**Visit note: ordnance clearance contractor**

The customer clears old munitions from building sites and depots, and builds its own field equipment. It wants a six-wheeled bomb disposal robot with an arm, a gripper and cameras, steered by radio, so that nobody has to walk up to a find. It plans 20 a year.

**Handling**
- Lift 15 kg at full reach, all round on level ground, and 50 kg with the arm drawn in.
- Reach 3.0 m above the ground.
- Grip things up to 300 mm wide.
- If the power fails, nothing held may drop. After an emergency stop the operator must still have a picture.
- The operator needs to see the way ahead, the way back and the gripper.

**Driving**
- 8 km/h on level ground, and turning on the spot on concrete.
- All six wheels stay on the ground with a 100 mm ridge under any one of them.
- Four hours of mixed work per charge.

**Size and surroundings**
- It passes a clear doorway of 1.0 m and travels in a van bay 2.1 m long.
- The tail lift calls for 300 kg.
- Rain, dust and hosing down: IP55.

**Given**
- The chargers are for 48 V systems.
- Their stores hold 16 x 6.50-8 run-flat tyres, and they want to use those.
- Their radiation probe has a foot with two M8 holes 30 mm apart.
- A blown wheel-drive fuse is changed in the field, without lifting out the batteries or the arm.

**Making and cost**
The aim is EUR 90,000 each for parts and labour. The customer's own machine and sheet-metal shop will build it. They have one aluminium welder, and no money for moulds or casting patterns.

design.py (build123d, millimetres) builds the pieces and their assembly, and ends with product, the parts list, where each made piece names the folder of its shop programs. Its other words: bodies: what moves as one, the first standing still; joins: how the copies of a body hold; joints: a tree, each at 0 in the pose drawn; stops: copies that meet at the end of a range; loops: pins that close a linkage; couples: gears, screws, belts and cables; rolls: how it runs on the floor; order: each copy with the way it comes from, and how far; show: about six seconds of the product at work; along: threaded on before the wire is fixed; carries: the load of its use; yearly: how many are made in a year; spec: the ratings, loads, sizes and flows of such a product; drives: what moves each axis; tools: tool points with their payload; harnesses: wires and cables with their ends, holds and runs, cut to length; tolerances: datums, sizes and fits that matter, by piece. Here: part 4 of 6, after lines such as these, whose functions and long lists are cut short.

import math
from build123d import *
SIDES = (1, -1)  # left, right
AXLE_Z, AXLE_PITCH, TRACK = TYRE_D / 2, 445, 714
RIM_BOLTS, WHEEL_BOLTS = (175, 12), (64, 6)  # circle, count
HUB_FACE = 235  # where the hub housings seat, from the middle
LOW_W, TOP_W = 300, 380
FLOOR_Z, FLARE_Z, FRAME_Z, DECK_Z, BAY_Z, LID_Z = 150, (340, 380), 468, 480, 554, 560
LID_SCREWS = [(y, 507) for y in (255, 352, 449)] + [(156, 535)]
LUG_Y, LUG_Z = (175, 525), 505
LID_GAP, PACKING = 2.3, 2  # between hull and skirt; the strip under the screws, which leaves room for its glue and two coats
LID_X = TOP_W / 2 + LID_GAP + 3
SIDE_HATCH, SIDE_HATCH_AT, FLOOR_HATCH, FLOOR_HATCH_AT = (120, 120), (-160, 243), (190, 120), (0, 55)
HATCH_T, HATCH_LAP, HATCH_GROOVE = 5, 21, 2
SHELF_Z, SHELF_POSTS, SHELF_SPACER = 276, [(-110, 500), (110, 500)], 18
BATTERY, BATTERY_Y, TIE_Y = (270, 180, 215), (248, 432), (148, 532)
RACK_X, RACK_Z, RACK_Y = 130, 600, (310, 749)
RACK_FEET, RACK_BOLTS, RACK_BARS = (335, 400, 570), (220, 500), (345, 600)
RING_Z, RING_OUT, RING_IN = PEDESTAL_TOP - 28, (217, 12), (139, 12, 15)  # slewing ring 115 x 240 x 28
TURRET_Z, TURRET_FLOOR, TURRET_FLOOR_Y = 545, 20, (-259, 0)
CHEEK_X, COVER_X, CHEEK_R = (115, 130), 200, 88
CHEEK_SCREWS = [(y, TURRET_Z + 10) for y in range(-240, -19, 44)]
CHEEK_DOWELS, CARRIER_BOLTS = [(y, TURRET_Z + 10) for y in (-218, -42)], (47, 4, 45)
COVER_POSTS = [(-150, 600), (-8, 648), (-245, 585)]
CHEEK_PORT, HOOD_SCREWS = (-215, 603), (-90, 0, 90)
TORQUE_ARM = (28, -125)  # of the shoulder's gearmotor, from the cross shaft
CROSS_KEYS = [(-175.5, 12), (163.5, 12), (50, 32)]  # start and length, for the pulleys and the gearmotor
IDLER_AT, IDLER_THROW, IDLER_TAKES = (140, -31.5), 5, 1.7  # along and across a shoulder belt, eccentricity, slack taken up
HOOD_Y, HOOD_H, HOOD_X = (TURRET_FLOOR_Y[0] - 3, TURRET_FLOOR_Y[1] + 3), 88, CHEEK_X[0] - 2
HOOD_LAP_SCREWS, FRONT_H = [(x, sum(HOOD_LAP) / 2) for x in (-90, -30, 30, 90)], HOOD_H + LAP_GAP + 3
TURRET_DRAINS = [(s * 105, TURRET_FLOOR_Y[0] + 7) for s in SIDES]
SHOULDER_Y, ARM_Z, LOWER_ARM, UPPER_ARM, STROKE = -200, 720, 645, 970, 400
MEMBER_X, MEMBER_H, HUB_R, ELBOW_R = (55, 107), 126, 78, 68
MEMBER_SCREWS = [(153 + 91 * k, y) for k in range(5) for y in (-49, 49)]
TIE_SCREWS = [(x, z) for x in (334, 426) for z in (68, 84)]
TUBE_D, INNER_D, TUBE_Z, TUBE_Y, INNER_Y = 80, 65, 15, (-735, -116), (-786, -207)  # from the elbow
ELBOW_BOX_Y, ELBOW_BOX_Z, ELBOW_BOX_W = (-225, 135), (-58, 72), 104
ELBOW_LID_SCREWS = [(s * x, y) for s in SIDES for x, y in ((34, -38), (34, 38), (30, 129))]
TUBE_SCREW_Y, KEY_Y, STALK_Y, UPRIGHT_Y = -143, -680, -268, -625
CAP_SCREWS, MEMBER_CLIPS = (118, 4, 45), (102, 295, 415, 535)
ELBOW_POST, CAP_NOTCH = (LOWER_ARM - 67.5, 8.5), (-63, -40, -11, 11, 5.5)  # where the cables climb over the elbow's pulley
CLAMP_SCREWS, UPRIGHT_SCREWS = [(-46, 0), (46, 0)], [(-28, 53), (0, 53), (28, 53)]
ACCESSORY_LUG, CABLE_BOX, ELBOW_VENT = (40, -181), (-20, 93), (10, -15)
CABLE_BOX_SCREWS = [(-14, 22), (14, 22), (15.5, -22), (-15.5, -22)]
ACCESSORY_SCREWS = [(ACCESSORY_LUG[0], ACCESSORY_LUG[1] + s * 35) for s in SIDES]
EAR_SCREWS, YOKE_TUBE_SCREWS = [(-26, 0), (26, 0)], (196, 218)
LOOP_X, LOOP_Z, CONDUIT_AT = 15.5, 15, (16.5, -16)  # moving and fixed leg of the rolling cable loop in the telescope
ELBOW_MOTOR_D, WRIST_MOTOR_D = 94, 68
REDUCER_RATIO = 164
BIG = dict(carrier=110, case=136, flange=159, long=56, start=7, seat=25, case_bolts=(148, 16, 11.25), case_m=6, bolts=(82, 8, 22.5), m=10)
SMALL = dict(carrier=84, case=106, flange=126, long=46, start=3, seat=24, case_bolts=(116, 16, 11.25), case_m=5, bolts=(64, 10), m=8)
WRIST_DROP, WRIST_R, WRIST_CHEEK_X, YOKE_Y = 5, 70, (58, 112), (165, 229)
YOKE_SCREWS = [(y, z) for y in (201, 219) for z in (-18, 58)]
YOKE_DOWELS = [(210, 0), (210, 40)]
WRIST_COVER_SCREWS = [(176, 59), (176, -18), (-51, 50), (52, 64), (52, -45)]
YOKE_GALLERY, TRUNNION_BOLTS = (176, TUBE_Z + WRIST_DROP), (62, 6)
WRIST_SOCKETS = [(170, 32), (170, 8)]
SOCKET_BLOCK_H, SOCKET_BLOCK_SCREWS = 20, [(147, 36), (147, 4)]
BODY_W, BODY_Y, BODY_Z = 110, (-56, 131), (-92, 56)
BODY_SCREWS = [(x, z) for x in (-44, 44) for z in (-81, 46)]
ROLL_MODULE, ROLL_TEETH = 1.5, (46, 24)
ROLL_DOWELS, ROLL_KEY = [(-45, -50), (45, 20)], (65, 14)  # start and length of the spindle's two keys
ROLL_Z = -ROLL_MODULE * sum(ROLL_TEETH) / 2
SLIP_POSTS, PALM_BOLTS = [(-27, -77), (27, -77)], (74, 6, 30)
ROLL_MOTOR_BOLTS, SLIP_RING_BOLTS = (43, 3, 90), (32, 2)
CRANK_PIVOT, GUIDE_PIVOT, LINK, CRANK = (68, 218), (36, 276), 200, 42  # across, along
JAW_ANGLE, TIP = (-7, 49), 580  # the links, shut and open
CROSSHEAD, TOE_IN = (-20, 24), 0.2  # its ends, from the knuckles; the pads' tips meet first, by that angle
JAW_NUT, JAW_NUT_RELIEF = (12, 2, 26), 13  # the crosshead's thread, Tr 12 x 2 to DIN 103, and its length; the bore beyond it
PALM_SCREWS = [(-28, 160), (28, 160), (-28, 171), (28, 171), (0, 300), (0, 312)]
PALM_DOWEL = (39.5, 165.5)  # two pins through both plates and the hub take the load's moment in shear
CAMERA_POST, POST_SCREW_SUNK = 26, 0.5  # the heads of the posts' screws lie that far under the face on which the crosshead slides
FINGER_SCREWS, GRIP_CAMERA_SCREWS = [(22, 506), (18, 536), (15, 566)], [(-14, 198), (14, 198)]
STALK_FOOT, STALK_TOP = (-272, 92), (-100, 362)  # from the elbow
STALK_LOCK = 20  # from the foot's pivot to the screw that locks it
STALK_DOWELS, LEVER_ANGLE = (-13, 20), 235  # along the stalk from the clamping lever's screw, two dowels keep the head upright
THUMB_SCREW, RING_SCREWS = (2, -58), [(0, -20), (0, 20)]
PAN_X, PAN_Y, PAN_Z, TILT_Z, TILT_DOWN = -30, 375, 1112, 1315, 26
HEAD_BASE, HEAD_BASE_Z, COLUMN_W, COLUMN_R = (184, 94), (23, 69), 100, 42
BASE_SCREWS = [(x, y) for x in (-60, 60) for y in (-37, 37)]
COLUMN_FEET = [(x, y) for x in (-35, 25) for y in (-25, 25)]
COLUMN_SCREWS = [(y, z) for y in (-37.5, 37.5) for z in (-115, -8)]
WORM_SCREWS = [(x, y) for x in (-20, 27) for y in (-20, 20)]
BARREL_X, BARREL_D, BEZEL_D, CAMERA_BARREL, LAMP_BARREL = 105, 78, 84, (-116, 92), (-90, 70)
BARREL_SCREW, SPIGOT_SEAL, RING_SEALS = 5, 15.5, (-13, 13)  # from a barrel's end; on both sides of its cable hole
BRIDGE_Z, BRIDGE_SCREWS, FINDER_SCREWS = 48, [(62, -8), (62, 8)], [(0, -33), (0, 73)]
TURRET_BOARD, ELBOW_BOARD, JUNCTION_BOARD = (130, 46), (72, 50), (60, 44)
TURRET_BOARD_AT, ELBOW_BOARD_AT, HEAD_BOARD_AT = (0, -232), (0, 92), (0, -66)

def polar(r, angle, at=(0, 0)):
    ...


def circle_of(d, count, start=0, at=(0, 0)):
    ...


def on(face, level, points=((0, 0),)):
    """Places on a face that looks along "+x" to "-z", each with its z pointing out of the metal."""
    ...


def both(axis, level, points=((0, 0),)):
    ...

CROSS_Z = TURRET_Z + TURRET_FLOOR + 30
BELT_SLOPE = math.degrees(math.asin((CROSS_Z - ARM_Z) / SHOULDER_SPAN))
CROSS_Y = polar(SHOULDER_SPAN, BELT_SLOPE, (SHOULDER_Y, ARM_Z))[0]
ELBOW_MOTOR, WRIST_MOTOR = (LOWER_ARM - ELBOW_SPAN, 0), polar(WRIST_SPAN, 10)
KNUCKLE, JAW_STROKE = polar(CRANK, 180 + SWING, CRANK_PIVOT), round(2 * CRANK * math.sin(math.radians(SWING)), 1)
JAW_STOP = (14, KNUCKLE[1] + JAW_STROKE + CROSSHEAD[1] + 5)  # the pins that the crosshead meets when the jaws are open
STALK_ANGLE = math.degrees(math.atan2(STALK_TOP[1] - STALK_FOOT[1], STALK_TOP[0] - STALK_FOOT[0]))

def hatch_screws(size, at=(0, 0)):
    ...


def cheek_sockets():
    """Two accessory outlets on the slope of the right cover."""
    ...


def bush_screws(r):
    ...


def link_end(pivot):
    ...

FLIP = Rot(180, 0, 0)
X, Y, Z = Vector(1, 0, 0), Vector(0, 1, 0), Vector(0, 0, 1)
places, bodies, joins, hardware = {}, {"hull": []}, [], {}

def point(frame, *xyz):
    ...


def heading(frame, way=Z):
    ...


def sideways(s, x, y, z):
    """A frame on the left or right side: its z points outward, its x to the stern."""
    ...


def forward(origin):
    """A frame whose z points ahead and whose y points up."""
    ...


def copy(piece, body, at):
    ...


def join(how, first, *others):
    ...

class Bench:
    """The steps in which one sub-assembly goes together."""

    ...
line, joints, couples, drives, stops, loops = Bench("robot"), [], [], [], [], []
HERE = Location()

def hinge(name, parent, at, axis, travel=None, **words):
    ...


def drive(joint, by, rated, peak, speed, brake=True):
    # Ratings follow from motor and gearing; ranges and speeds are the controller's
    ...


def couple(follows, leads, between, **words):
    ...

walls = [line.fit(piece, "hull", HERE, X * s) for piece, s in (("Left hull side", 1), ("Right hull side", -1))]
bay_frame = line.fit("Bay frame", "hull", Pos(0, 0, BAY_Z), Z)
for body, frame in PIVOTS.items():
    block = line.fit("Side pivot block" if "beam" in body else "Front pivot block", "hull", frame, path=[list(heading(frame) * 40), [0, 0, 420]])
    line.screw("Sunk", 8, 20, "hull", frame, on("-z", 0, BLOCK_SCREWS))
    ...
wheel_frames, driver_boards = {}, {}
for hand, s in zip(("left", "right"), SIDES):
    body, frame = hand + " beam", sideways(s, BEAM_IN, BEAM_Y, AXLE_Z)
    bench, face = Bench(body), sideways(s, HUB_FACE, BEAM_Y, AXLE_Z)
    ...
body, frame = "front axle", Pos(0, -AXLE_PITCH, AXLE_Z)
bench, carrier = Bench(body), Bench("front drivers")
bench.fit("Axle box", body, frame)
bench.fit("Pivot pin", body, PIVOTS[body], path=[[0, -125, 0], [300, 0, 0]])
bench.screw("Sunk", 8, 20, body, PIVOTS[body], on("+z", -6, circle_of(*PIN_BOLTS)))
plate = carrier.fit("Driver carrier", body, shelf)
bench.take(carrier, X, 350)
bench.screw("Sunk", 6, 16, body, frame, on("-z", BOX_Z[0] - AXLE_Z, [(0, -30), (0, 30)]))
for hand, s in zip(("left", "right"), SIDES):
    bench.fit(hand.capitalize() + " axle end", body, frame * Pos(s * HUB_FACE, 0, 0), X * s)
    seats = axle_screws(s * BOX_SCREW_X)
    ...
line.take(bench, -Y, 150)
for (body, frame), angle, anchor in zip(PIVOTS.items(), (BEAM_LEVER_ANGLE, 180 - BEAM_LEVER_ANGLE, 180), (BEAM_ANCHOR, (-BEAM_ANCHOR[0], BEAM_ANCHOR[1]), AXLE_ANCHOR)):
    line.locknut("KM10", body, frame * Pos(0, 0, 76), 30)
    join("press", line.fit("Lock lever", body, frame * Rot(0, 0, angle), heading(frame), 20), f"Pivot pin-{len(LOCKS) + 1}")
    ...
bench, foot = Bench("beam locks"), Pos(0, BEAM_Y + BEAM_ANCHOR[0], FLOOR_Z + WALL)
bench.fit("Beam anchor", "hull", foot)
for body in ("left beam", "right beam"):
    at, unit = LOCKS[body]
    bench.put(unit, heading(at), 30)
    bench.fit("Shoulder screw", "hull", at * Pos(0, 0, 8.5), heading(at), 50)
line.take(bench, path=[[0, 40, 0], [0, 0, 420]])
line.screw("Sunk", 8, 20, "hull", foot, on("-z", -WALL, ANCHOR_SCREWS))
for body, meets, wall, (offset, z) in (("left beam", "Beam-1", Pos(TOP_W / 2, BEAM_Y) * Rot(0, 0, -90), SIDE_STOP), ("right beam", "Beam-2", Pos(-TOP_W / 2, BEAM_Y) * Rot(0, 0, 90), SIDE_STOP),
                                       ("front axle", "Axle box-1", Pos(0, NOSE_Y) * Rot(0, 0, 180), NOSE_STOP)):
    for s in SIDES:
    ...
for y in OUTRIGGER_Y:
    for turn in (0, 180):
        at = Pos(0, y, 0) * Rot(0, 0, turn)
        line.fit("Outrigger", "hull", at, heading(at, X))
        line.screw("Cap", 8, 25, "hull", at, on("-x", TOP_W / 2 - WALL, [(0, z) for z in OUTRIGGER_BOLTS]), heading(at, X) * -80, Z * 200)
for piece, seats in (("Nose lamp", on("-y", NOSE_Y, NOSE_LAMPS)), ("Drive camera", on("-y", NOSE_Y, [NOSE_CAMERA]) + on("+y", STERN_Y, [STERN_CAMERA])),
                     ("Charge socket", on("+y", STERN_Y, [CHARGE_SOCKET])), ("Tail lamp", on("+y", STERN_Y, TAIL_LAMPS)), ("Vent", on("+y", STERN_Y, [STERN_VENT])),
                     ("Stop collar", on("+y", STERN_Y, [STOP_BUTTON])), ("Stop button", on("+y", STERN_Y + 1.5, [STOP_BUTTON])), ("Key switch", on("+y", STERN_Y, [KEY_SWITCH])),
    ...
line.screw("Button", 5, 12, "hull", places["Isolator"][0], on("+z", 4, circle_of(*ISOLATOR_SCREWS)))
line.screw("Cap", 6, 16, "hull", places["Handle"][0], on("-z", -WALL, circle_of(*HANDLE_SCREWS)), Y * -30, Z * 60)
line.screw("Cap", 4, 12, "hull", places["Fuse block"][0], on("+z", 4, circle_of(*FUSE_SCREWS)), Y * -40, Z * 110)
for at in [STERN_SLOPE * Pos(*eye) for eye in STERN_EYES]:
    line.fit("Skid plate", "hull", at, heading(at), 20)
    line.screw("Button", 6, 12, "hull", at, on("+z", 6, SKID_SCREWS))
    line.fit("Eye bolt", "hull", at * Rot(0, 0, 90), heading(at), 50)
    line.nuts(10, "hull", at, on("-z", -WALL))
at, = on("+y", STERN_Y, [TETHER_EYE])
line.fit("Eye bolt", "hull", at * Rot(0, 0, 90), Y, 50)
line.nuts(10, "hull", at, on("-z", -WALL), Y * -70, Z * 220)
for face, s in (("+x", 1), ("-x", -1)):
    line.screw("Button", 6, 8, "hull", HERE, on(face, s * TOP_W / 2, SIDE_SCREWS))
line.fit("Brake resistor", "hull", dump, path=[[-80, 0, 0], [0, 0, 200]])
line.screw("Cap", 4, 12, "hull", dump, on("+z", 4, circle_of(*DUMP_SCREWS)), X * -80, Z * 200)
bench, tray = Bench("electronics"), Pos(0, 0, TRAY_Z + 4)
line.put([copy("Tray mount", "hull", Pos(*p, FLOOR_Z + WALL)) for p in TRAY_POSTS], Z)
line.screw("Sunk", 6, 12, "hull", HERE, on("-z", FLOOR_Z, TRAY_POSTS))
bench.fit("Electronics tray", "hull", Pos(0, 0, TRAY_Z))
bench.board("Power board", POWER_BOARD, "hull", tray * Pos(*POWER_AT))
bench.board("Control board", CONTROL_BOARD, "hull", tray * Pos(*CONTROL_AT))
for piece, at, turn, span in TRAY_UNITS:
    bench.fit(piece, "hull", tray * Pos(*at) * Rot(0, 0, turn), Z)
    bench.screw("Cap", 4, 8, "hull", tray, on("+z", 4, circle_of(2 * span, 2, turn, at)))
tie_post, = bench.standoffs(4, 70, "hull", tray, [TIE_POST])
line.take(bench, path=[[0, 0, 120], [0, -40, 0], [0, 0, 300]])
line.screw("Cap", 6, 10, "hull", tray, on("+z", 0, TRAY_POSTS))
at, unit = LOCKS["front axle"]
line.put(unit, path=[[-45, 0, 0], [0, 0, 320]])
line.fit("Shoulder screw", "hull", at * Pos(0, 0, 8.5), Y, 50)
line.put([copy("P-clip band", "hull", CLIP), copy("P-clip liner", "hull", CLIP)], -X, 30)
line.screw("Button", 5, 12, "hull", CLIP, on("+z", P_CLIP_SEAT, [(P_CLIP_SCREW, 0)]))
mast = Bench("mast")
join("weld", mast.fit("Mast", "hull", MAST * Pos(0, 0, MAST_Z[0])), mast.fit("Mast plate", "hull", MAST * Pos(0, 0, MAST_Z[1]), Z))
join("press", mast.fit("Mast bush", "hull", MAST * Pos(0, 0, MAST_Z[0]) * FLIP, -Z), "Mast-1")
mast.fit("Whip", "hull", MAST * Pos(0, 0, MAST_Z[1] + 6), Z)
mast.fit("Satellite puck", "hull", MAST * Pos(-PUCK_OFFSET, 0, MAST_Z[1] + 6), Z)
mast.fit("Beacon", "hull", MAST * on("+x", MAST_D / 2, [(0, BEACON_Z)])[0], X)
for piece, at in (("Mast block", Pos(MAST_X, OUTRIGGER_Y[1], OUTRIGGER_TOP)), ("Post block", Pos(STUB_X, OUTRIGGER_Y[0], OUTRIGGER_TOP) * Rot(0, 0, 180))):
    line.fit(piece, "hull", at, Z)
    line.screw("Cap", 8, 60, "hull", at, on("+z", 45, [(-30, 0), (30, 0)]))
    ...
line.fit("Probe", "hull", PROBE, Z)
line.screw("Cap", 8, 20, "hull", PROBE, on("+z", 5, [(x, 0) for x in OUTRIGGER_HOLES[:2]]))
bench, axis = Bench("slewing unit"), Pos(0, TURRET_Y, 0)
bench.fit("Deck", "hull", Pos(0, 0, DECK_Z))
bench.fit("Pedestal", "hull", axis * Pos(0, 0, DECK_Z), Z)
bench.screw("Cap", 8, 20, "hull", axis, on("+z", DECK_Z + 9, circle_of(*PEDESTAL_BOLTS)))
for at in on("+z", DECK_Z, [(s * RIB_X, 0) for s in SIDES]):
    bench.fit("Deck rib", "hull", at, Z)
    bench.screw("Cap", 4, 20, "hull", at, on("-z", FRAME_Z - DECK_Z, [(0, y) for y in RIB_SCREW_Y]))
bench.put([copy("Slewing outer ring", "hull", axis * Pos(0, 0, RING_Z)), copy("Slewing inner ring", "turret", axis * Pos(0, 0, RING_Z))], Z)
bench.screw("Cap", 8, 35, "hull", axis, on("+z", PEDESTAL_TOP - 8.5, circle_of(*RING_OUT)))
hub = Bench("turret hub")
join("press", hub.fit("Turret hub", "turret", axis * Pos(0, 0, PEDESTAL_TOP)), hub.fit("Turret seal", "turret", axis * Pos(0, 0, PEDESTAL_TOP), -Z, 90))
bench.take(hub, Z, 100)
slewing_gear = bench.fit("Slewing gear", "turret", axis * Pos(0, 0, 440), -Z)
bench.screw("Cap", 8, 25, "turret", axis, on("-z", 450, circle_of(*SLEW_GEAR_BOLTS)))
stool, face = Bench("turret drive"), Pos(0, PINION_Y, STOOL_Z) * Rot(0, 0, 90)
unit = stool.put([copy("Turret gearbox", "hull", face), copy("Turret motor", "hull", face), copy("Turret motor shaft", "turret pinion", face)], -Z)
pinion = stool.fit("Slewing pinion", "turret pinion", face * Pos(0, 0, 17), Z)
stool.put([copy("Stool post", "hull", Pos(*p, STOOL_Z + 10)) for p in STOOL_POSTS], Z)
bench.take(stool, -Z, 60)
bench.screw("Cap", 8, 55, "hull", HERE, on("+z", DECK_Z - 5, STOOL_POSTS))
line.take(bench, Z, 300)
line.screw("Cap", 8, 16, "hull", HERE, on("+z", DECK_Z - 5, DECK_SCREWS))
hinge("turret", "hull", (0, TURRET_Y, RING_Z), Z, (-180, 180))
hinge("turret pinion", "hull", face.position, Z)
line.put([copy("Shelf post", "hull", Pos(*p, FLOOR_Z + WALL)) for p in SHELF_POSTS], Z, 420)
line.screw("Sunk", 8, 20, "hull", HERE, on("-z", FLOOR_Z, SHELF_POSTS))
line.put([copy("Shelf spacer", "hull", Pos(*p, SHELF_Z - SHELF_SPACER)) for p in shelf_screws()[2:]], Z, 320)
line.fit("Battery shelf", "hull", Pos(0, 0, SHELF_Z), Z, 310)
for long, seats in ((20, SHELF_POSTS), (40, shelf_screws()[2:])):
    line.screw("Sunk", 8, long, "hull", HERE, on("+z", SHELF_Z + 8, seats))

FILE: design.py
for y in BATTERY_Y:
    line.fit("Battery", "hull", Pos(0, y, SHELF_Z + 8), Z, 300)
line.put([copy("Tie rod", "hull", Pos(0, y, SHELF_Z)) for y in TIE_Y], Z, 310)
line.fit("Battery clamp", "hull", Pos(0, 0, SHELF_Z + 8 + BATTERY[2]), Z, 90)
line.nuts(8, "hull", HERE, on("+z", SHELF_Z + 16 + BATTERY[2], [(0, y) for y in TIE_Y]))

# Turret
base, top, cross = Pos(0, 0, TURRET_Z), Pos(0, 0, TURRET_Z + TURRET_FLOOR), Pos(0, CROSS_Y, CROSS_Z)
line.fit("Dust plate", "turret", axis * Pos(0, 0, TURRET_Z - 3), Z)
line.fit("Turret floor", "turret", base, Z)
line.put([copy("Drain", "turret", base * at) for at in on("-z", 0, TURRET_DRAINS)], path=[[0, 0, -6], [0, -150, 0]])
line.screw("Cap", 8, 40, "turret", top * axis, on("+z", -8.5, circle_of(*RING_IN)))
line.fit("Large gland", "turret", top * axis, Z)
line.board("Turret board", TURRET_BOARD, "turret", top * Pos(*TURRET_BOARD_AT))
line.fit("Torque mount", "turret", top * Pos(0, CROSS_Y) * Pos(*TORQUE_ARM), Z)
bench, keyed = Bench("shoulder drive"), Plane(cross.position, x_dir=-Z, z_dir=X).location
cross_shaft = bench.fit("Cross shaft", "cross shaft", cross)
bench.key("A", 4, CROSS_KEYS[2][1], 12, "cross shaft", keyed * Pos(0, 0, CROSS_KEYS[2][0]))
unit = bench.put([copy("Shoulder motor", "turret", cross), copy("Shoulder motor hub", "cross shaft", cross)], X, 170)
bench.screw("Set", 5, 6, "cross shaft", cross, on("+z", 11.98, [(29, 0)]))
line.take(bench, Z, 80)
line.screw("Cap", 4, 8, "turret", cross, on("+z", -11, [TORQUE_ARM]))
drive("shoulder", unit, 1140, 2050, 8)  # what the two reducers bear at 1.3 rpm; the motor gives more
for piece, s, face in (("Left cheek", 1, "+x"), ("Right cheek", -1, "-x")):
    line.dowels("turret", HERE, on(face, s * CHEEK_X[0], CHEEK_DOWELS), "Turret floor-1")
    cheek = line.fit(piece, "turret", HERE, X * s, 90)
    line.screw("Cap", 8, 20, "turret", HERE, on(face, s * (CHEEK_X[1] - 8.5), CHEEK_SCREWS), X * s * 15, Z * 300)
    bench, at = Bench(piece.lower() + " bearing"), sideways(s, CHEEK_X[1], CROSS_Y, CROSS_Z)
    race = bench.bearing("6001", "turret", "cross shaft", at * Pos(0, 0, 14), bench.fit("Bearing carrier", "turret", at), X * s)
    join("glue", cross_shaft, race)  # retaining compound
    line.take(bench, X * s, 60)
    line.screw("Cap", 4, 16, "turret", at, on("+z", 6, circle_of(*CARRIER_BOLTS)))
    join("glue", line.fit("Hood seal", "turret", base * Pos(s * (CHEEK_X[0] - 1.5), 0, 0), Z, 300), cheek)
join("glue", line.fit("Turret hood", "turret", base, Z, 300), line.fit("Lap seal", "turret", base * Pos(0, 0, HOOD_H), Z, 300))
line.put([copy("Lap spacer", "turret", base * Pos(*p, HOOD_H)) for p in HOOD_LAP_SCREWS], Z, 300)
line.fit("Turret front", "turret", base, -Y, 60)
line.screw("Button", 3, 10, "turret", base, on("+z", FRONT_H, HOOD_LAP_SCREWS))
for face, y in zip(("-y", "+y"), HOOD_Y):
    line.screw("Button", 4, 10, "turret", base, on(face, y, [(x, 8) for x in HOOD_SCREWS]))


def fit_reducer(bench, piece, size, frame, fixed, moving, rotor, turn):
    """A reducer with its output face on frame, and its pulley; turn: the way to the motor."""
    out, spun = heading(frame), frame * Rot(0, 0, turn)
    case, carrier, shaft = bench.put([copy(piece + " case", fixed, frame), copy(piece + " carrier", moving, frame), copy(piece + " input", rotor, spun)], out, 90)
    bench.screw("High-tensile", size["case_m"], 25 if size is BIG else 20, fixed, frame, on("+z", size["seat"] + 11, circle_of(*size["case_bolts"])))
    bench.screw("High-tensile", size["m"], 65 if size is BIG else 50, moving, frame, on("+z", size["long"] - size["m"] - 0.5, circle_of(*size["bolts"])))
    plane = spun * Pos(0, 0, size["long"] + 2)
    wheel = bench.fit("Shoulder pulley" if size is BIG else "Arm pulley", rotor, plane, out)
    bench.screw("Set", 5, 16, rotor, plane, on("+x", 32, [(0, 6.5)]), heading(plane, X) * (10 if size is BIG else 22), out * 60)
    hinge(rotor, fixed, frame.position, X)
    return (shaft, carrier), wheel, plane


def fit_belt(bench, piece, body, plane, rotor, at):
    wheel = bench.fit("Small pulley", rotor, at, heading(at))
    bench.screw("Set", 4, 4, rotor, at, on("+x", 10, [(0, 6.5)]), heading(at, X) * 4, heading(at) * 60)
    return wheel, bench.fit(piece, body, plane, in_place="wound")  # the endless belt slides on together with the small pulley


# Lower arm with the elbow box between its members
ELBOW = Pos(0, SHOULDER_Y + LOWER_ARM, ARM_Z)
bench, arm = Bench("lower arm"), Bench("upper arm")
elbow_box = arm.fit("Elbow box", "elbow", ELBOW)
bench.take(arm)
members = [bench.fit("Arm member", "shoulder", sideways(s, 0, SHOULDER_Y, ARM_Z), X * s) for s in SIDES]
tie = Pos(0, SHOULDER_Y, ARM_Z - MEMBER_H / 2 - 6)
bench.fit("Tie plate", "shoulder", tie, -Z)
bench.screw("Button", 6, 16, "shoulder", tie, on("-z", 0, [(s * x, y) for s in SIDES for y, x in TIE_SCREWS]))
hinge("shoulder", "turret", (0, SHOULDER_Y, ARM_Z), X, (0, 180))
hinge("elbow", "shoulder", ELBOW.position, -X, (0, 180))
elbow_posts = []
for hand, s in zip(("left", "right"), SIDES):
    frame, rotor, spindle = sideways(s, 0, SHOULDER_Y, ARM_Z), hand + " elbow rotor", hand + " elbow input"
    pair, large, plane = fit_reducer(bench, "Arm reducer", SMALL, frame * Pos(LOWER_ARM, 0, 40), "shoulder", "elbow", spindle, 180)
    elbow_posts += bench.standoffs(4, 40, "shoulder", frame * Pos(0, 0, MEMBER_X[0] + 9), [ELBOW_POST])
    face = frame * Pos(*ELBOW_MOTOR, MEMBER_X[0] + 5)
    unit = bench.put([copy("Elbow motor", "shoulder", face), copy("Elbow motor shaft", rotor, face)], X * s, 80)
    bench.settable(3, 10, "shoulder", face, on("+z", 4, circle_of(ELBOW_MOTOR_D + 10, 4)))
    small, band = fit_belt(bench, "Elbow belt", "shoulder", plane, rotor, face * Pos(0, 0, 28))
    hinge(rotor, "shoulder", face.position, X)
    couple(spindle, "elbow", pair, ratio=REDUCER_RATIO, unit=True)
    couple(rotor, spindle, (small, large), belt=band)
drive("elbow", unit, 1030, 1220, 10)  # two motors share it, one in each member, and only one is named
join("press", bench.fit("Elbow liner", "elbow", sideways(1, 32, SHOULDER_Y + LOWER_ARM, ARM_Z), X, 90), elbow_box)
line.take(bench, Z, 200)

# Shoulder
hinge("cross shaft", "turret", cross.position, X)
for hand, s, member in zip(("left", "right"), SIDES, members):
    frame, spindle = sideways(s, 0, SHOULDER_Y, ARM_Z), hand + " shoulder input"
    cover, lid = Bench(hand + " member cover"), frame * Pos(0, 0, MEMBER_X[1])
    cover.fit("Member cover", "shoulder", lid)
    cover.fit("Elbow cap", "shoulder", lid * Pos(LOWER_ARM, 0, 3), X * s)
    cover.screw("Button", 4, 10, "shoulder", lid, on("-z", 0, circle_of(*CAP_SCREWS, at=(LOWER_ARM, 0))))
    bench.take(cover, X * s, 60)
    bench.screw("Button", 5, 12, "shoulder", lid, on("+z", 3, MEMBER_SCREWS))
    pair, large, plane = fit_reducer(line, "Shoulder reducer", BIG, frame * Pos(0, 0, MEMBER_X[1] - 2), "turret", "shoulder", spindle,
                                     s * math.degrees(math.atan2(CROSS_Z - ARM_Z, CROSS_Y - SHOULDER_Y)))
    join("press", line.fit("Shoulder liner", "shoulder", frame * Pos(0, 0, MEMBER_X[1] - 10), X * s, 100), member)
    line.key("A", 4, CROSS_KEYS[s > 0][1], 12, "cross shaft", keyed * Pos(0, 0, CROSS_KEYS[s > 0][0]), X * s * 40)
    small, band = fit_belt(line, "Shoulder belt", "turret", plane if s > 0 else plane * Pos(0, 0, 13) * FLIP, "cross shaft", Plane((plane.position.X, CROSS_Y, CROSS_Z), x_dir=Z, z_dir=X * s).location)
    if s > 0:
        couple(spindle, "shoulder", pair, ratio=-REDUCER_RATIO, unit=True)
        couple("cross shaft", spindle, (small, large), belt=band)
    else:  # this reducer drives the arm too and bears half its load, but only one is coupled to it
        couple(spindle, "cross shaft", (large, small), belt=band)
    idler, at = Bench(hand + " idler"), frame * Pos(0, 0, CHEEK_X[1]) * Rot(0, 0, s * BELT_SLOPE) * Pos(IDLER_AT[0], s * IDLER_AT[1])
    join("press", idler.fit("Idler post", "turret", at), idler.bearing("6004", idler.name, "turret", at * Pos(0, 0, 33.5), None, X * s))
    line.take(idler, X * s, 60)
    line.screw("Cap", 6, 60, "turret", at, on("+z", 46, [(IDLER_THROW, 0)]))
    hinge(idler.name, "turret", at.position, X)
    couple(idler.name, "cross shaft", (bodies[idler.name][0], small), belt=band, crossed=True)
    wall = sideways(s, CHEEK_X[1], 0, 0)
    line.standoffs(5, 65, "turret", wall, [(y, s * z) for y, z in COVER_POSTS], X * s * 55, Z * 300)


def screw_drive(bench, name, frame, fixed, housing):
    """Bush, two needle thrust bearings, lead screw, locknut and gearmotor; frame lies on the motor's flange."""
    out, rotor = heading(frame), name.lower() + " screw"
    join("press", bench.fit("Screw bush", fixed, frame * Pos(0, 0, 14), -out), housing)
    for at in (frame * Pos(0, 0, 26), frame * Pos(0, 0, 14) * FLIP):
        bench.put([copy("Thrust washer", fixed, at), copy("Thrust cage", rotor, at * Pos(0, 0, 1))], heading(at), 30)
    screw = bench.fit(name + " screw", rotor, frame, out)
    bench.locknut("KM2", rotor, frame * Pos(0, 0, 10) * FLIP)
    unit = bench.put([copy(name + " motor", fixed, frame), copy(name + " motor shaft", rotor, frame)], -out)
    bench.screw("Cap", 4, 12, fixed, frame, on("-z", -5, EAR_SCREWS))
    hinge(rotor, fixed, frame.position, out)
    return screw, unit


# Telescope; its screw runs in grease
TUBE = ELBOW * Pos(0, 0, TUBE_Z)
bench, inner, frame, end = Bench("telescope"), Bench("nut carrier"), forward(point(TUBE, 0, TUBE_Y[1], 0)), forward(point(TUBE, 0, INNER_Y[1], 0))
screw, unit = screw_drive(bench, "Telescope", frame, "elbow", bench.fit("Screw housing", "elbow", frame))
join("glue", "Screw housing-1", bench.fit("Conduit", "elbow", frame * Pos(*CONDUIT_AT), -Y))
inner.fit("Nut carrier", "telescope", end)
nut = inner.fit("Telescope nut", "telescope", end * Pos(0, 0, -22), Y)
join("press", "Nut carrier-1", inner.fit("Conduit bush", "telescope", end * Pos(*CONDUIT_AT, -17), Y))
join("glue", "Nut carrier-1", inner.fit("Screw guard", "telescope", end * Pos(0, 0, 8), -Y))
inner.fit("Guide ring", "telescope", end * Pos(0, 0, -18), -Y, 520)
bench.take(inner, -Y, 500)
inner_tube = bench.fit("Inner tube", "telescope", TUBE, -Y, 500)
for at in both("x", INNER_D / 2, [(INNER_Y[1] - 11, 0)]):
    bench.screw("Sunk", 5, 12, "telescope", TUBE, [at])
outer_tube = bench.fit("Outer tube", "elbow", TUBE, -Y, 700)
mouth = forward(point(TUBE, 0, TUBE_Y[0], 0)) * FLIP
join("press", bench.fit("Guide bush", "elbow", mouth, -Y, 100), outer_tube)
bench.fit("Wiper", "elbow", mouth, -Y, 100)
wiper_cap = bench.fit("Wiper cap", "elbow", mouth, -Y, 100)
for at in bush_screws(TUBE_D / 2 + 3):
    bench.screw("Button", 4, 10, "elbow", TUBE, [at])  # their tips pin the bush
key_seat = TUBE * Pos(0, KEY_Y, 1 - TUBE_D / 2)
key = bench.fit("Guide key", "elbow", key_seat, -Z)
bench.screw("Button", 4, 8, "elbow", key_seat, on("-z", -3, [(0, -22), (0, 22)]))
for piece, y in (("Stalk foot", STALK_Y), ("Upright saddle", UPRIGHT_Y)):
    at = TUBE * Pos(0, y, 0)
    join("clamp", outer_tube, bench.fit("Clamp cap", "elbow", at, -Z), bench.fit(piece, "elbow", at, Z))
    bench.screw("Cap", 6, 35, "elbow", at, on("+z", 23.5, CLAMP_SCREWS))
arm.take(bench, -Y, 700)
arm.screw("Cap", 6, 25, "elbow", ELBOW, on("+z", ELBOW_BOX_Z[1] - 6.5, [(0, TUBE_SCREW_Y)]))
arm.screw("Cap", 6, 25, "elbow", ELBOW, on("-z", ELBOW_BOX_Z[0] + 22.5, [(0, TUBE_SCREW_Y)]))
joints.append({"name": "telescope", "type": "slide", "on": "elbow", "moves": "telescope", "at": list(end.position), "axis": list(-Y), "range": [0, STROKE]})
stops += [{"joint": "telescope", "at": 0, "between": ["Wrist yoke-1", wiper_cap]}, {"joint": "telescope", "at": STROKE, "between": [inner_tube, key]}]
couple("telescope screw", "telescope", (screw, nut), ratio=-360 / 4, unit=True)
drive("telescope", unit, 1260, 2500, 40)
bench, lid = Bench("elbow board"), ELBOW * Pos(0, 0, ELBOW_BOX_Z[0] - 4)
bench.fit("Elbow bottom lid", "elbow", lid)
bench.board("Elbow board", ELBOW_BOARD, "elbow", lid * Pos(*ELBOW_BOARD_AT, 4))
arm.take(bench, -Z, 40)
arm.screw("Button", 4, 12, "elbow", lid, on("-z", 0, ELBOW_LID_SCREWS))

# Roll unit and palm hub
WRIST = ELBOW * Pos(0, -UPPER_ARM, -WRIST_DROP)
AHEAD = forward(WRIST.position)
ROLL = AHEAD * Pos(0, ROLL_Z, 0)
roll, palm, plate = Bench("roll unit"), Bench("jaw drive"), Bench("roll drive")
case = roll.fit("Roll case", "wrist", AHEAD)
join("press", case, *roll.put([copy("Small dowel pin", "wrist", AHEAD * Pos(*p, 56)) for p in ROLL_DOWELS], Y, 20))
cups, cones = zip(*[(copy("Roll bearing cup", "wrist", at), copy("Roll bearing cone", "gripper", at)) for at in (ROLL * Pos(0, 0, 100), ROLL * Pos(0, 0, 97) * FLIP)])
roll.put([cups[0], cones[0]], -Y)
join("press", case, *cups, roll.fit("Roll seal", "wrist", ROLL * Pos(0, 0, 115.5), -Y))
join("press", roll.fit("Roll spindle", "gripper", ROLL, -Y, 80), cones[0])
roll.put([cups[1], cones[1]], Y)  # this cone slides, and the locknut sets the pair through the gear's hub
for turn in (0, 180):
    roll.key("B", 6, ROLL_KEY[1], 50, "gripper", ROLL * Pos(0, 0, ROLL_KEY[0]) * Rot(0, 0, turn), Y * 40)
roll_gear = roll.fit("Roll gear", "gripper", ROLL, Y)
roll.locknut("slim M50", "gripper", ROLL * Pos(0, 0, 65) * FLIP)
jaw_screw, unit = screw_drive(palm, "Jaw", ROLL * Pos(0, 0, 139), "gripper", palm.fit("Palm hub", "gripper", ROLL))
join("press", "Palm hub-1", palm.fit("Jaw seal", "gripper", ROLL * Pos(0, 0, 172), -Y, 100))
drive("jaws", unit, 6000, 9000, 3.5, brake=False)
roll.take(palm, -Y, 130)
roll.screw("Cap", 5, 20, "gripper", ROLL, on("+z", 147, circle_of(*PALM_BOLTS)))
cup = roll.fit("Slip ring cup", "gripper", ROLL, Y)
join("glue", cup, unit[0])
plate.fit("Roll plate", "wrist", AHEAD)
unit = plate.put([copy("Roll motor", "wrist", AHEAD * Pos(0, 0, 56)), copy("Roll motor shaft", "roll pinion", AHEAD * Pos(0, 0, 56))], Y)
plate.screw("Sunk", 4, 12, "wrist", AHEAD, on("+z", 62, circle_of(*ROLL_MOTOR_BOLTS)))
pinion = plate.fit("Roll pinion", "roll pinion", AHEAD, -Y)
join("glue", pinion, unit[1])  # keyed, with retaining compound
plate.standoffs(3, 60, "wrist", AHEAD * Pos(0, 0, 56) * Rot(0, 180, 0), SLIP_POSTS)
roll.take(plate, Y, 100)
roll.fit("Slip ring plate", "wrist", AHEAD * Pos(0, 0, -7), Y)
roll.screw("Cap", 3, 8, "wrist", AHEAD, on("-z", -7, SLIP_POSTS))
join("glue", cup, roll.put([copy("Slip ring stator", "wrist", ROLL), copy("Slip ring rotor", "gripper", ROLL * Pos(0, 0, -11.8))], Y)[1])
roll.screw("Cap", 3, 6, "wrist", ROLL, on("-z", -10, circle_of(*SLIP_RING_BOLTS)))
hinge("wrist", "telescope", WRIST.position, -X, (-100, 100))
hinge("gripper", "wrist", ROLL.position, -Y)
hinge("roll pinion", "wrist", WRIST.position, -Y)
couple("roll pinion", "gripper", (pinion, roll_gear), ratio=-ROLL_TEETH[0] / ROLL_TEETH[1])
drive("gripper", unit, 40, 60, 48)

# Wrist fork
bench, trunnion = Bench("wrist"), sideways(1, BODY_W / 2 - 9, WRIST.position.Y, WRIST.position.Z)
bench.fit("Wrist body", "wrist", WRIST)
bench.take(roll, -Y, 160)
bench.screw("Cap", 6, 35, "wrist", AHEAD, on("+z", 81.5, BODY_SCREWS))
bench.fit("Wrist lid", "wrist", WRIST * Pos(0, BODY_Y[1], 0), Y)
bench.screw("Button", 4, 10, "wrist", WRIST, on("+y", BODY_Y[1] + 3, BODY_SCREWS))
pin = bench.fit("Wrist trunnion", "wrist", trunnion, X)
bench.screw("Sunk", 8, 20, "wrist", trunnion, on("+z", 9, circle_of(*TRUNNION_BOLTS)))
cheek = Bench("left wrist cheek")
join("press", pin, cheek.bearing("61808", "telescope", "wrist", trunnion * Pos(0, 0, 12), cheek.fit("Left wrist cheek", "telescope", WRIST), -X))
cheek.board("Junction board", JUNCTION_BOARD, "telescope", WRIST * on("+x", WRIST_CHEEK_X[0] + 4, [WRIST_MOTOR])[0] * Rot(0, 0, 180))
bench.take(cheek, X, 60)
yoke = Bench("yoke")
yoke.dowels("telescope", WRIST, both("x", WRIST_CHEEK_X[0], YOKE_DOWELS), yoke.fit("Wrist yoke", "telescope", WRIST))
bench.take(yoke, -X, 130)
bench.fit("Right wrist cheek", "telescope", WRIST, -X)
for face, s in (("+x", 1), ("-x", -1)):
    bench.screw("Cap", 8, 25, "telescope", WRIST, on(face, s * (WRIST_CHEEK_X[0] + 9.5), YOKE_SCREWS))
frame = sideways(-1, 0, WRIST.position.Y, WRIST.position.Z)
pair, large, plane = fit_reducer(bench, "Arm reducer", SMALL, frame * Pos(0, 0, BODY_W / 2 - 9), "telescope", "wrist", "wrist input", -10)
face = frame * Pos(WRIST_MOTOR[0], -WRIST_MOTOR[1], WRIST_CHEEK_X[0] + 4)
unit = bench.put([copy("Wrist motor", "telescope", face * Rot(0, 0, 45)), copy("Wrist motor shaft", "wrist rotor", face)], -X)
bench.settable(3, 8, "telescope", face, on("+z", 4, circle_of(WRIST_MOTOR_D + 10, 4, 45)))
small, band = fit_belt(bench, "Wrist belt", "telescope", plane, "wrist rotor", face * Pos(0, 0, 32))
hinge("wrist rotor", "telescope", face.position, X)
couple("wrist input", "wrist", pair, ratio=REDUCER_RATIO, unit=True)
couple("wrist rotor", "wrist input", (small, large), belt=band)
drive("wrist", unit, 315, 610, 15)
line.take(bench, -Y, 120)
for face, s in (("+z", 1), ("-z", -1)):
    line.screw("Cap", 5, 12, "telescope", WRIST, on(face, TUBE_Z + WRIST_DROP + s * 39.5, [(0, y) for y in YOKE_TUBE_SCREWS]), Z * s * 60, X * 500)

# Gripper: x across, y ahead, z up
PALM = Plane(ROLL.position, x_dir=-X, z_dir=Z).location
crosshead = copy("Crosshead", "jaws", PALM * Pos(0, KNUCKLE[1], 0))
line.put([crosshead], -Y, 120, lead=JAW_NUT[1], at=list(PALM.position))
joints.append({"name": "jaws", "type": "slide", "on": "gripper", "moves": "jaws", "at": list(point(PALM, 0, KNUCKLE[1], 0)), "axis": list(-Y), "range": [0, JAW_STROKE]})
couple("jaw screw", "jaws", (jaw_screw, crosshead), ratio=-360 / JAW_NUT[1])
palm_plates = [line.fit("Palm plate", "gripper", PALM * Pos(0, 0, -15), -Z)]
line.fit("Palm spacer", "gripper", PALM, Z)
line.screw("Button", 6, 12, "gripper", PALM, on("-z", -15, PALM_SCREWS))
for hand, frame in (("right", PALM), ("left", PALM * Rot(0, 180, 0))):
    bench, up, finger, crank, guide = Bench(hand + " jaw"), heading(frame), hand + " finger", hand + " crank", hand + " guide"
    block = bench.fit("Finger", finger, frame)
    join("glue", block, bench.fit("Finger pad", finger, frame * Pos(4, TIP) * Rot(0, 0, TOE_IN) * Pos(-4, -TIP) * Rot(0, 90, 0), -heading(frame, X)))
    plates = [bench.fit("Finger plate", finger, frame * Pos(0, 0, -15), -up)]
    bench.screw("Button", 5, 12, finger, frame, on("-z", -15, FINGER_SCREWS))
    for piece, body, pivot in (("Crank link", crank, CRANK_PIVOT), ("Guide link", guide, GUIDE_PIVOT)):
        at = frame * Pos(*pivot) * Rot(0, 0, -JAW_ANGLE[0])
        join("press", bench.fit(piece, body, at, up), *bench.put([copy("Link bush", body, at * Pos(0, y, -7.5)) for y in (0, LINK)], up, 30))
        hinge(body, "gripper", point(frame, *pivot, 0), up)
    plates.append(bench.fit("Finger plate", finger, frame * Pos(0, 0, 10), up))
    bench.screw("Button", 5, 12, finger, frame, on("+z", 15, FINGER_SCREWS))
    for pivot in (CRANK_PIVOT, GUIDE_PIVOT):
        join("press", bench.fit("Link pin", finger, frame * Pos(*link_end(pivot), -15), up), *plates)
    line.take(bench, Z, 60)
    hinge(finger, crank, point(frame, *link_end(CRANK_PIVOT), 0), up)
    loops.append({"between": [guide, finger], "at": list(point(frame, *link_end(GUIDE_PIVOT), 0)), "axis": list(up)})
    loops.append({"between": ["jaws", crank], "type": "slot", "at": list(point(frame, *KNUCKLE, 0)), "axis": list(up), "along": list(X)})
bench = Bench("upper palm plate")
palm_plates.append(bench.fit("Palm plate", "gripper", PALM * Pos(0, 0, 10)))
bench.put([copy("Camera post", "gripper", PALM * Pos(*p, 15)) for p in GRIP_CAMERA_SCREWS], Z)
bench.screw("Sunk", 4, 12, "gripper", PALM, on("-z", 10 + POST_SCREW_SUNK, GRIP_CAMERA_SCREWS))
line.take(bench, Z, 60)
line.screw("Button", 6, 12, "gripper", PALM, on("+z", 15, PALM_SCREWS))
for x, y in (PALM_DOWEL, CRANK_PIVOT, GUIDE_PIVOT, JAW_STOP):
    for s in SIDES:
        pin = line.fit("Link pin", "gripper", PALM * Pos(s * x, y, -15), Z)
        join("press", pin, *palm_plates, *["Palm hub-1"] * ((x, y) == PALM_DOWEL))
stops.append({"joint": "jaws", "at": JAW_STROKE, "between": [crosshead, pin]})
at = PALM * Pos(0, 0, 15 + CAMERA_POST)
line.fit("Gripper camera", "gripper", at * Pos(0, GRIP_CAMERA_SCREWS[0][1]), Z)
line.screw("Cap", 4, 35, "gripper", at, on("+z", 29, GRIP_CAMERA_SCREWS))

# Upright bracket, accessory lug and stalk
at = TUBE * Pos(0, UPRIGHT_Y, 0)
line.fit("Upright bracket", "elbow", at, Z)
line.screw("Button", 6, 16, "elbow", at, on("-y", -19, UPRIGHT_SCREWS))
lug = ELBOW * Pos(*ACCESSORY_LUG, ELBOW_BOX_Z[1])
line.fit("Accessory lug", "elbow", lug, Z)
line.screw("Cap", 5, 16, "elbow", ELBOW, on("+z", ELBOW_BOX_Z[1] + 8, ACCESSORY_SCREWS))
line.fit("Star knob", "elbow", lug * on("+x", 10, [(0, 85)])[0], X)
lean = Vector(0, *STALK_TOP) - Vector(0, *STALK_FOOT)
STALK = Plane(point(ELBOW, 0, *STALK_FOOT), x_dir=X, z_dir=lean).location
PAN = Pos(PAN_X, PAN_Y, PAN_Z)
line.fit("Stalk", "elbow", STALK, Z)
line.screw("Cap", 10, 35, "elbow", ELBOW, on("-x", -8, [STALK_FOOT]))
line.screw("Cap", 8, 30, "elbow", STALK, on("-x", -8, [(0, STALK_LOCK)]))
bench, seats = Bench("knuckle"), on("+x", -16, [polar(along, STALK_ANGLE, STALK_TOP) for along in STALK_DOWELS])
join("press", bench.fit("Stalk knuckle", "elbow", PAN), *bench.put([copy("Small dowel pin", "elbow", ELBOW * at) for at in seats], X, 20))
line.take(bench, -X, 60)
line.fit("Clamping lever", "elbow", ELBOW * on("+x", 8, [STALK_TOP])[0] * Rot(0, 0, LEVER_ANGLE), X, 50)
line.fit("Gland", "elbow", PAN * Pos(0, 0, -48) * FLIP, -Z, 20)
line.fit("Thumb screw", "elbow", PAN * on("+y", 114, [THUMB_SCREW])[0], Y, 20)


def fit_spigot(bench, piece, frame, s):
    """A barrel's cap or front, with its O-ring; its spigot points toward s * z."""
    end = Bench(f"{bench.name} {'cap' if s > 0 else 'front'}")
    name = end.fit(piece, "tilt", frame)
    end.fit("Spigot O-ring", "tilt", frame * Pos(0, 0, s * SPIGOT_SEAL), heading(frame) * s, 20)
    bench.take(end, heading(frame) * -s, 60)
    return name


# Camera head
head, column, centre = Bench("camera head"), Bench("head column"), Pos(PAN_X, PAN_Y, TILT_Z)
TILT = centre * Rot(TILT_DOWN, 0, 0)
base = head.fit("Head base", "pan", PAN)
races = [head.bearing("6804", "pan", "elbow", PAN * Pos(0, 0, z), base, way) for z, way in ((4, -Z), (24, Z))]
join("press", head.fit("Pan spindle", "elbow", PAN, -Z, 80), *races)
face = PAN * Pos(0, 0, HEAD_BASE_Z[0] + 8)
drive("pan", head.put([copy("Head motor", "pan", face), copy("Head motor hub", "elbow", face)], Z)[::-1], 5, 8, 45, brake=False)  # the worms lock themselves
head.screw("Cap", 4, 35, "pan", face, on("+z", 28, WORM_SCREWS))
head.locknut("KM4", "elbow", face * Pos(0, 0, 29))
housing = column.fit("Head column", "pan", centre)
face = Plane(point(centre, 10 - COLUMN_W / 2, 0, 0), x_dir=-Z, z_dir=X).location
drive("tilt", column.put([copy("Head motor", "pan", face), copy("Head motor hub", "tilt", face)], X, 100), 5, 8, 30, brake=False)
column.screw("Cap", 4, 35, "pan", face, on("+z", 28, WORM_SCREWS))
column.board("Junction board", JUNCTION_BOARD, "pan", centre * on("+x", 10 - COLUMN_W / 2, [HEAD_BOARD_AT])[0], 30)
lid = PAN * Pos(0, 0, HEAD_BASE_Z[1])
column.fit("Head plate", "pan", lid, -Z)
column.screw("Sunk", 4, 10, "pan", lid, on("-z", 0, COLUMN_FEET))
head.take(column, Z, 60)
head.screw("Sunk", 4, 12, "pan", lid, on("+z", 4, BASE_SCREWS))
line.take(head, Z, 80)
line.screw("Set", 8, 10, "elbow", PAN, on("-x", -19, [(0, -12)]))
bench = Bench("column cover")
cover = bench.fit("Column cover", "pan", centre)
join("glue", cover, bench.fit("Column gasket", "pan", centre, -X))
line.take(bench, X, 60)
line.screw("Sunk", 3, 16, "pan", centre, on("+x", COLUMN_W / 2, COLUMN_SCREWS))
BARRELS = {}

for s, wall, stub, tube, module, (back, front) in ((-1, housing, "Tilt shaft", "Camera barrel", "Zoom camera", CAMERA_BARREL), (1, cover, "Tilt stub", "Lamp barrel", "Spot lamp", LAMP_BARREL)):
    side = Plane(point(centre, s * COLUMN_W / 2, 0, 0), x_dir=-Z, z_dir=X * s).location
    race = line.bearing("6804", "pan", "tilt", side * Pos(0, 0, -7), wall, X * s)
    bench, frame = Bench(tube.lower()), TILT * Plane((s * BARREL_X, 0, 0), x_dir=X * -s, z_dir=-Y).location
    BARRELS[s], out, mouth = frame, heading(frame), frame * Pos(0, 0, front)
    band = bench.fit("Barrel ring", "tilt", frame * FLIP if s > 0 else frame)
    join("press", bench.fit(stub, "tilt", side, X * -s), band, race)
    sleeve = Bench(tube.lower() + " with seals")
    sleeve.fit(tube, "tilt", frame)
    sleeve.put([copy("Barrel O-ring", "tilt", frame * Pos(0, 0, z)) for z in RING_SEALS], out, 120)
    bench.take(sleeve, -out, 150)
    bench.screw("Button", 5, 6, "tilt", frame, on("-x", -BARREL_D / 2 - 6, RING_SCREWS))  # their tips bear on the barrel
    bezel = fit_spigot(bench, "Barrel bezel" if s > 0 else "Camera hood", mouth, -1)
    join("glue", bezel, bench.fit(module, "tilt", mouth, out, 110), bench.fit("Window", "tilt", mouth * Pos(0, 0, 20), out))
    fit_spigot(bench, "Barrel cap", frame * Pos(0, 0, back), 1)
    for face, k in (("+y", 1), ("-y", -1)):
        bench.screw("Button", 3, 6, "tilt", frame, on(face, k * BARREL_D / 2, [(0, back + BARREL_SCREW), (0, front - BARREL_SCREW)]))
    bench.fit("Small gland" if s > 0 else "Fine gland", "tilt", frame * Pos(0, 0, back - 6) * FLIP, -out)
    line.take(bench, X * s, 80)
bridge = TILT * Pos(0, 0, BRIDGE_Z)
line.fit("Head bridge", "tilt", bridge, heading(bridge))
line.screw("Button", 5, 12, "tilt", bridge, on("+z", 5, [(s * x, y) for s in SIDES for x, y in BRIDGE_SCREWS]))
line.fit("Range finder", "tilt", bridge * Pos(0, 0, 5), heading(bridge))
line.screw("Cap", 4, 8, "tilt", bridge, on("+z", 8, FINDER_SCREWS))
hinge("pan", "elbow", PAN.position, Z, (-180, 180))
hinge("tilt", "pan", centre.position, -X, (TILT_DOWN - 90, TILT_DOWN + 90))

# The arm's covers go on after its harness
lid = ELBOW * Pos(0, 0, ELBOW_BOX_Z[1])
bench, box = Bench("elbow lid"), lid * Pos(*CABLE_BOX, 4)
bench.fit("Elbow top lid", "elbow", lid)
bench.fit("Cable box", "elbow", box, Z)
bench.screw("Button", 4, 12, "elbow", box, on("-z", -4, CABLE_BOX_SCREWS))
bench.fit("Gland", "elbow", box * on("-y", -28, [(0, 14)])[0], -Y, 20)
bench.fit("Vent", "elbow", lid * Pos(*ELBOW_VENT, 4), Z)  # the telescope breathes through it
line.take(bench, Z, 60)
line.screw("Button", 4, 12, "elbow", lid, on("+z", 4, ELBOW_LID_SCREWS))
for hand, s, face in (("Left", 1, "+x"), ("Right", -1, "-x")):
    outside = s * (WRIST_CHEEK_X[1] + 4)
    line.fit(hand + " wrist cover", "telescope", WRIST * Pos(min(outside, outside - 4 * s), 0, 0), X * s)
    line.screw("Button", 4, 12, "telescope", WRIST, on(face, outside, WRIST_COVER_SCREWS))
    line.fit(hand + " cheek cover", "turret", HERE, X * s, 80)
    line.screw("Button", 5, 12, "turret", HERE, on(face, s * COVER_X, COVER_POSTS))
line.fit("Socket block", "telescope", WRIST * Pos(outside, 0, 0), -X)
line.screw("Cap", 4, 20, "telescope", WRIST, on("-x", outside - SOCKET_BLOCK_H + 4.5, SOCKET_BLOCK_SCREWS))
for body, at in [("turret", at) for at in cheek_sockets()] + [("telescope", WRIST * at) for at in on("-x", outside - SOCKET_BLOCK_H, WRIST_SOCKETS)]:
    line.fit("Socket", body, at, heading(at), 30)
for k, at in enumerate(cheek_sockets(), 1):
    join("press", line.fit("Socket cap", "turret", at, heading(at), 20), f"Socket-{k}")

# Hatches: the fuses are changed from below; control board, radio, contactors and the trunk's plugs are reached from the sides
for name, piece, size, at in zip(("left", "right", "floor"), ("Side hatch", "Side hatch", "Floor hatch"), (SIDE_HATCH, SIDE_HATCH, FLOOR_HATCH),
                                 both("x", LOW_W / 2, [SIDE_HATCH_AT]) + on("-z", FLOOR_Z, [FLOOR_HATCH_AT])):
    bench = Bench(name + " hatch")
    join("glue", bench.fit(piece, "hull", at), bench.fit(piece + " seal", "hull", at, -heading(at)))
    line.take(bench, heading(at), 40)
    line.screw("Sunk", 5, 12, "hull", at, on("+z", HATCH_T, hatch_screws(size)))

# Lid and rack: one after the other, they draw out astern from under the stowed arm
bench, studs = Bench("lid"), [(s * RACK_X, y) for s in SIDES for y in RACK_BOLTS]
join("press", bench.fit("Lid", "hull", HERE), *bench.put([copy("Clinch stud", "hull", at) for at in on("+z", LID_Z - 3, studs)], -Z, 20))
join("glue", line.fit("Lid gasket", "hull", Pos(0, 0, BAY_Z), path=[[0, 0, 10], [0, 520, 0]]), bay_frame)
for wall, s in zip(walls, SIDES):
    join("glue", wall, line.fit("Lid packing", "hull", Pos(s * (TOP_W + PACKING) / 2 - PACKING / 2, 0, 0), X * s, 40))
line.take(bench, path=[[0, 0, 80], [0, 560, 0]])
for face, s in (("+x", 1), ("-x", -1)):
    line.screw("Button", 6, 16, "hull", HERE, on(face, s * LID_X, LID_SCREWS))
    for at in on(face, s * LID_X, [(y, LUG_Z) for y in LUG_Y]):
        line.fit("Strap lug", "hull", at, X * s)
        line.screw("Cap", 6, 20, "hull", at, on("+z", 6.5, [(-20, 0), (20, 0)]))
rack, rails = Bench("rack"), []  # MIG welded
rod = rack.fit("Guard rod", "hull", HERE)
for x in (RACK_X, -RACK_X):
    rails.append(rack.fit("Rack rail", "hull", forward((x, RACK_Y[1], RACK_Z)), -Y))
    feet = rack.put([copy("Rack foot", "hull", Pos(x, y, LID_Z + 6)) for y in RACK_FEET], -Z)
    join("weld", rails[-1], rod, *feet)
    join("weld", rack.fit("Rack base", "hull", Pos(x, 0, LID_Z), -Z), *feet)
for at in on("+x", 10 - RACK_X, [(y, RACK_Z) for y in RACK_BARS]):
    join("weld", rack.fit("Rack bar", "hull", at, Z), *rails)
for rail, x in zip(rails, (RACK_X, -RACK_X)):
    join("press", rack.fit("Rail plug", "hull", forward((x, RACK_Y[0], RACK_Z)), -Y), rail)
line.take(rack, path=[[0, 0, 15], [0, 460, 0]])
for pair, s in ((studs[:2], 1), (studs[2:], -1)):
    line.nuts(6, "hull", HERE, on("+z", LID_Z + 6, pair), X * s * 80)

# Wheels
tyres = {}
for wheel, frame in wheel_frames.items():
    bench, out = Bench(wheel), heading(frame)
    barrel_copy = bench.fit("Rim barrel", wheel, frame)
    tyres[wheel] = bench.fit("Tyre", wheel, frame if out.X > 0 else frame * Pos(0, 0, TRACK - 2 * HUB_FACE) * FLIP, out, 160)
    join("press", tyres[wheel], barrel_copy, bench.fit("Rim disc", wheel, frame, out))
    bench.screw("Cap", 6, 20, wheel, frame, on("+z", 178, circle_of(*RIM_BOLTS)))
    line.take(bench, out, 160)
    line.screw("Hex", 10, 25, wheel, frame, on("+z", 178, circle_of(*WHEEL_BOLTS)))

# ---------------------------------------------------------------- wiring
# BAT    two modules in series, 51 V, through the isolator to the fuse block under the lid: 50 A main, 15 A charging socket, 5 A key switch.
#        The charger ends at 54.4 V, nine tenths full, which leaves 250 Wh of room for braking.
# VM     51 V, held to 45 A in all by the controller, through two contactors in series; each channel of the stop button feeds one coil.
#        The power board fuses six wheel drivers (9 A; phases at 19 A and 38 A peak, Hall sensors) and the turret motor at 10 A each,
#        the arm at 25 A and the brake resistor at 30 A. Each driver measures its current both ways, returns 5.5 A at most, and none at 57 V;
#        the brake resistor takes all 33 A from 56 V on. The arm's motors carry their own driver, brake output and encoder.
#        Rated current and fuse of each branch:
#          turret board  shoulder 8 and 10 A, each elbow 2.9 and 5 A, on to the elbow board 10.1 and 15 A
#          elbow board   telescope 3.5 and 5 A, on to the wrist 6.1 and 8 A, on to the head (pan, tilt) 0.5 and 2 A
#          wrist board   pitch 2.8 and 4 A, roll 1.4 and 3 A, jaws by the slip ring 1.9 and 3 A
# VKEY   51 V, 3.7 A, through the key switch to the two converters and the stop button.
# RUN    51 V, fused at 2 A behind the stop button: the wheel drivers' logic, gates and brakes, which so fall in whatever VM does.
# VALVE  51 V, fused at 1 A behind the stop button: the valves of the three pivot locks.
# +12V   3 A: controller and radio behind a diode and a reservoir (+12VH). Fuses of 0.25 to 0.75 A feed the driving cameras (+12VC),
#        the left, right and tail lamps (+12VL, R, T), the beacon (+12VB) and the probe (+12VP).
# +12VA  3 A: gripper camera, and zoom camera with range finder, each fused at 1.5 A (+12VF). The accessory sockets and the spot lamp,
#        which is switched and dimmed over CAN, have fuses of their own (+12VS).
# Wheels and turret have one CAN bus and the arm another. CAN and each arm camera's video run in screened twisted pairs,
# whose screens are earthed at a board's mounting screw
harnesses = []
FREE_LENGTHS = {  # from hold to hold, in the order of the runs
    "Battery link": [170], "Isolator link": [185], "Contactor link": [49], "Battery plus": [215], "Fuse link": [175, 145, 145, 255, 135, 115],
    "Motor supply": [21, 72, 515], "Stern panel": [310, 135, 145, 165, 95, 215, 270, 140, 165, 285], "Contactor coils": [95, 120, 35], "Brake resistor lead": [250],
    "Beam locks": [295, 200, 200], "Axle lock": [160, 150], "Control link": [170], "Radio link": [85], "Nose camera": [225, 85], "Left lamp": [255, 125],
    "Right lamp": [210, 120], "Stern camera": [320, 240, 250, 215, 150, 310, 135], "Probe lead": [385, 170],
    "Mast leads": [160, 115, 115, 155, 193, 173, 170, 63, 735, 135, 118, 142, 235, 180, 98, 160, 240], "Left beam supply": [260, 115, 115, 110, 125], "Wheel motor 1": [205, 200],
    "Wheel motor 2": [195, 200], "Right beam supply": [260, 120, 125, 120, 115], "Wheel motor 3": [195, 200], "Wheel motor 4": [195, 200],
    "Front axle supply": [90, 260, 100, 105, 105, 95], "Wheel motor 5": [350, 385], "Wheel motor 6": [355, 385], "Turret motor lead": [130],
    "Turret trunk": [205, 135, 360, 130, 135], "Shoulder motor lead": [85], "Left lower arm": [70, 80, 450, 42, 235, 125, 125, 56, 265, 110],
    "Right lower arm": [75, 75, 455, 43, 180, 93, 60], "Telescope motor lead": [95], "Upper arm": [240, 510, 545, 135, 735], "Right wrist": [80, 120, 51, 65, 116],
    "Wrist body": [75, 195, 80, 80, 115], "Palm": [36, 146, 134], "Accessory lead": [365], "Stalk": [140, 19, 155, 185, 125, 430, 21, 210], "Pan motor lead": [90],
    "Tilt motor lead": [120], "Zoom camera lead": [200], "Range finder lead": [155, 250], "Spot lamp supply": [170], "Spot lamp lead": [135, 240],
}
BUS = {"VM": ("1", "red"), "GND": ("2", "black"), "+12V": ("3", "orange"), "0V": ("4", "brown"), "CANH": ("5", "yellow"), "CANL": ("6", "green"),
       "VIDP": ("7", "white"), "VIDN": ("8", "blue"), "ZOOMP": ("9", "grey"), "ZOOMN": ("10", "violet"), "RUN": ("3", "orange")}
PAIRS = {"CANH": "CANL", "VIDP": "VIDN", "ZOOMP": "ZOOMN"}
DRIVE_NETS, VIDEO_NETS, SOCKET_NETS = ("VM", "GND", "CANH", "CANL"), ("+12V", "0V", "VIDP", "VIDN"), ("+12V", "CANH", "0V", "CANL")
CAMERA_NETS, ARM_NETS, ZOOM_NETS = VIDEO_NETS + DRIVE_NETS[2:], DRIVE_NETS + VIDEO_NETS, ("ZOOMP", "ZOOMN")
HULL_WIRED, TURRET_WIRED, ARM_WIRED = "Circlip-3", "Right cheek-1", "Range finder-1"


def put_after(steps, name, step):
    for k, each in enumerate(steps):
        if name in each.get("put", ()):
            return steps.insert(k + 1, step)
        put_after(each.get("steps", []), name, step)


def grommet(kind, piece, body, frame, travel=30):
    name = copy(kind, body, frame)
    join("press", name, piece)
    put_after(line.steps, piece, {"put": [name], "from": list(heading(frame)), "travel": travel})
    return name


def via(frame, *points):
    return [list(point(frame, *p)) for p in points]
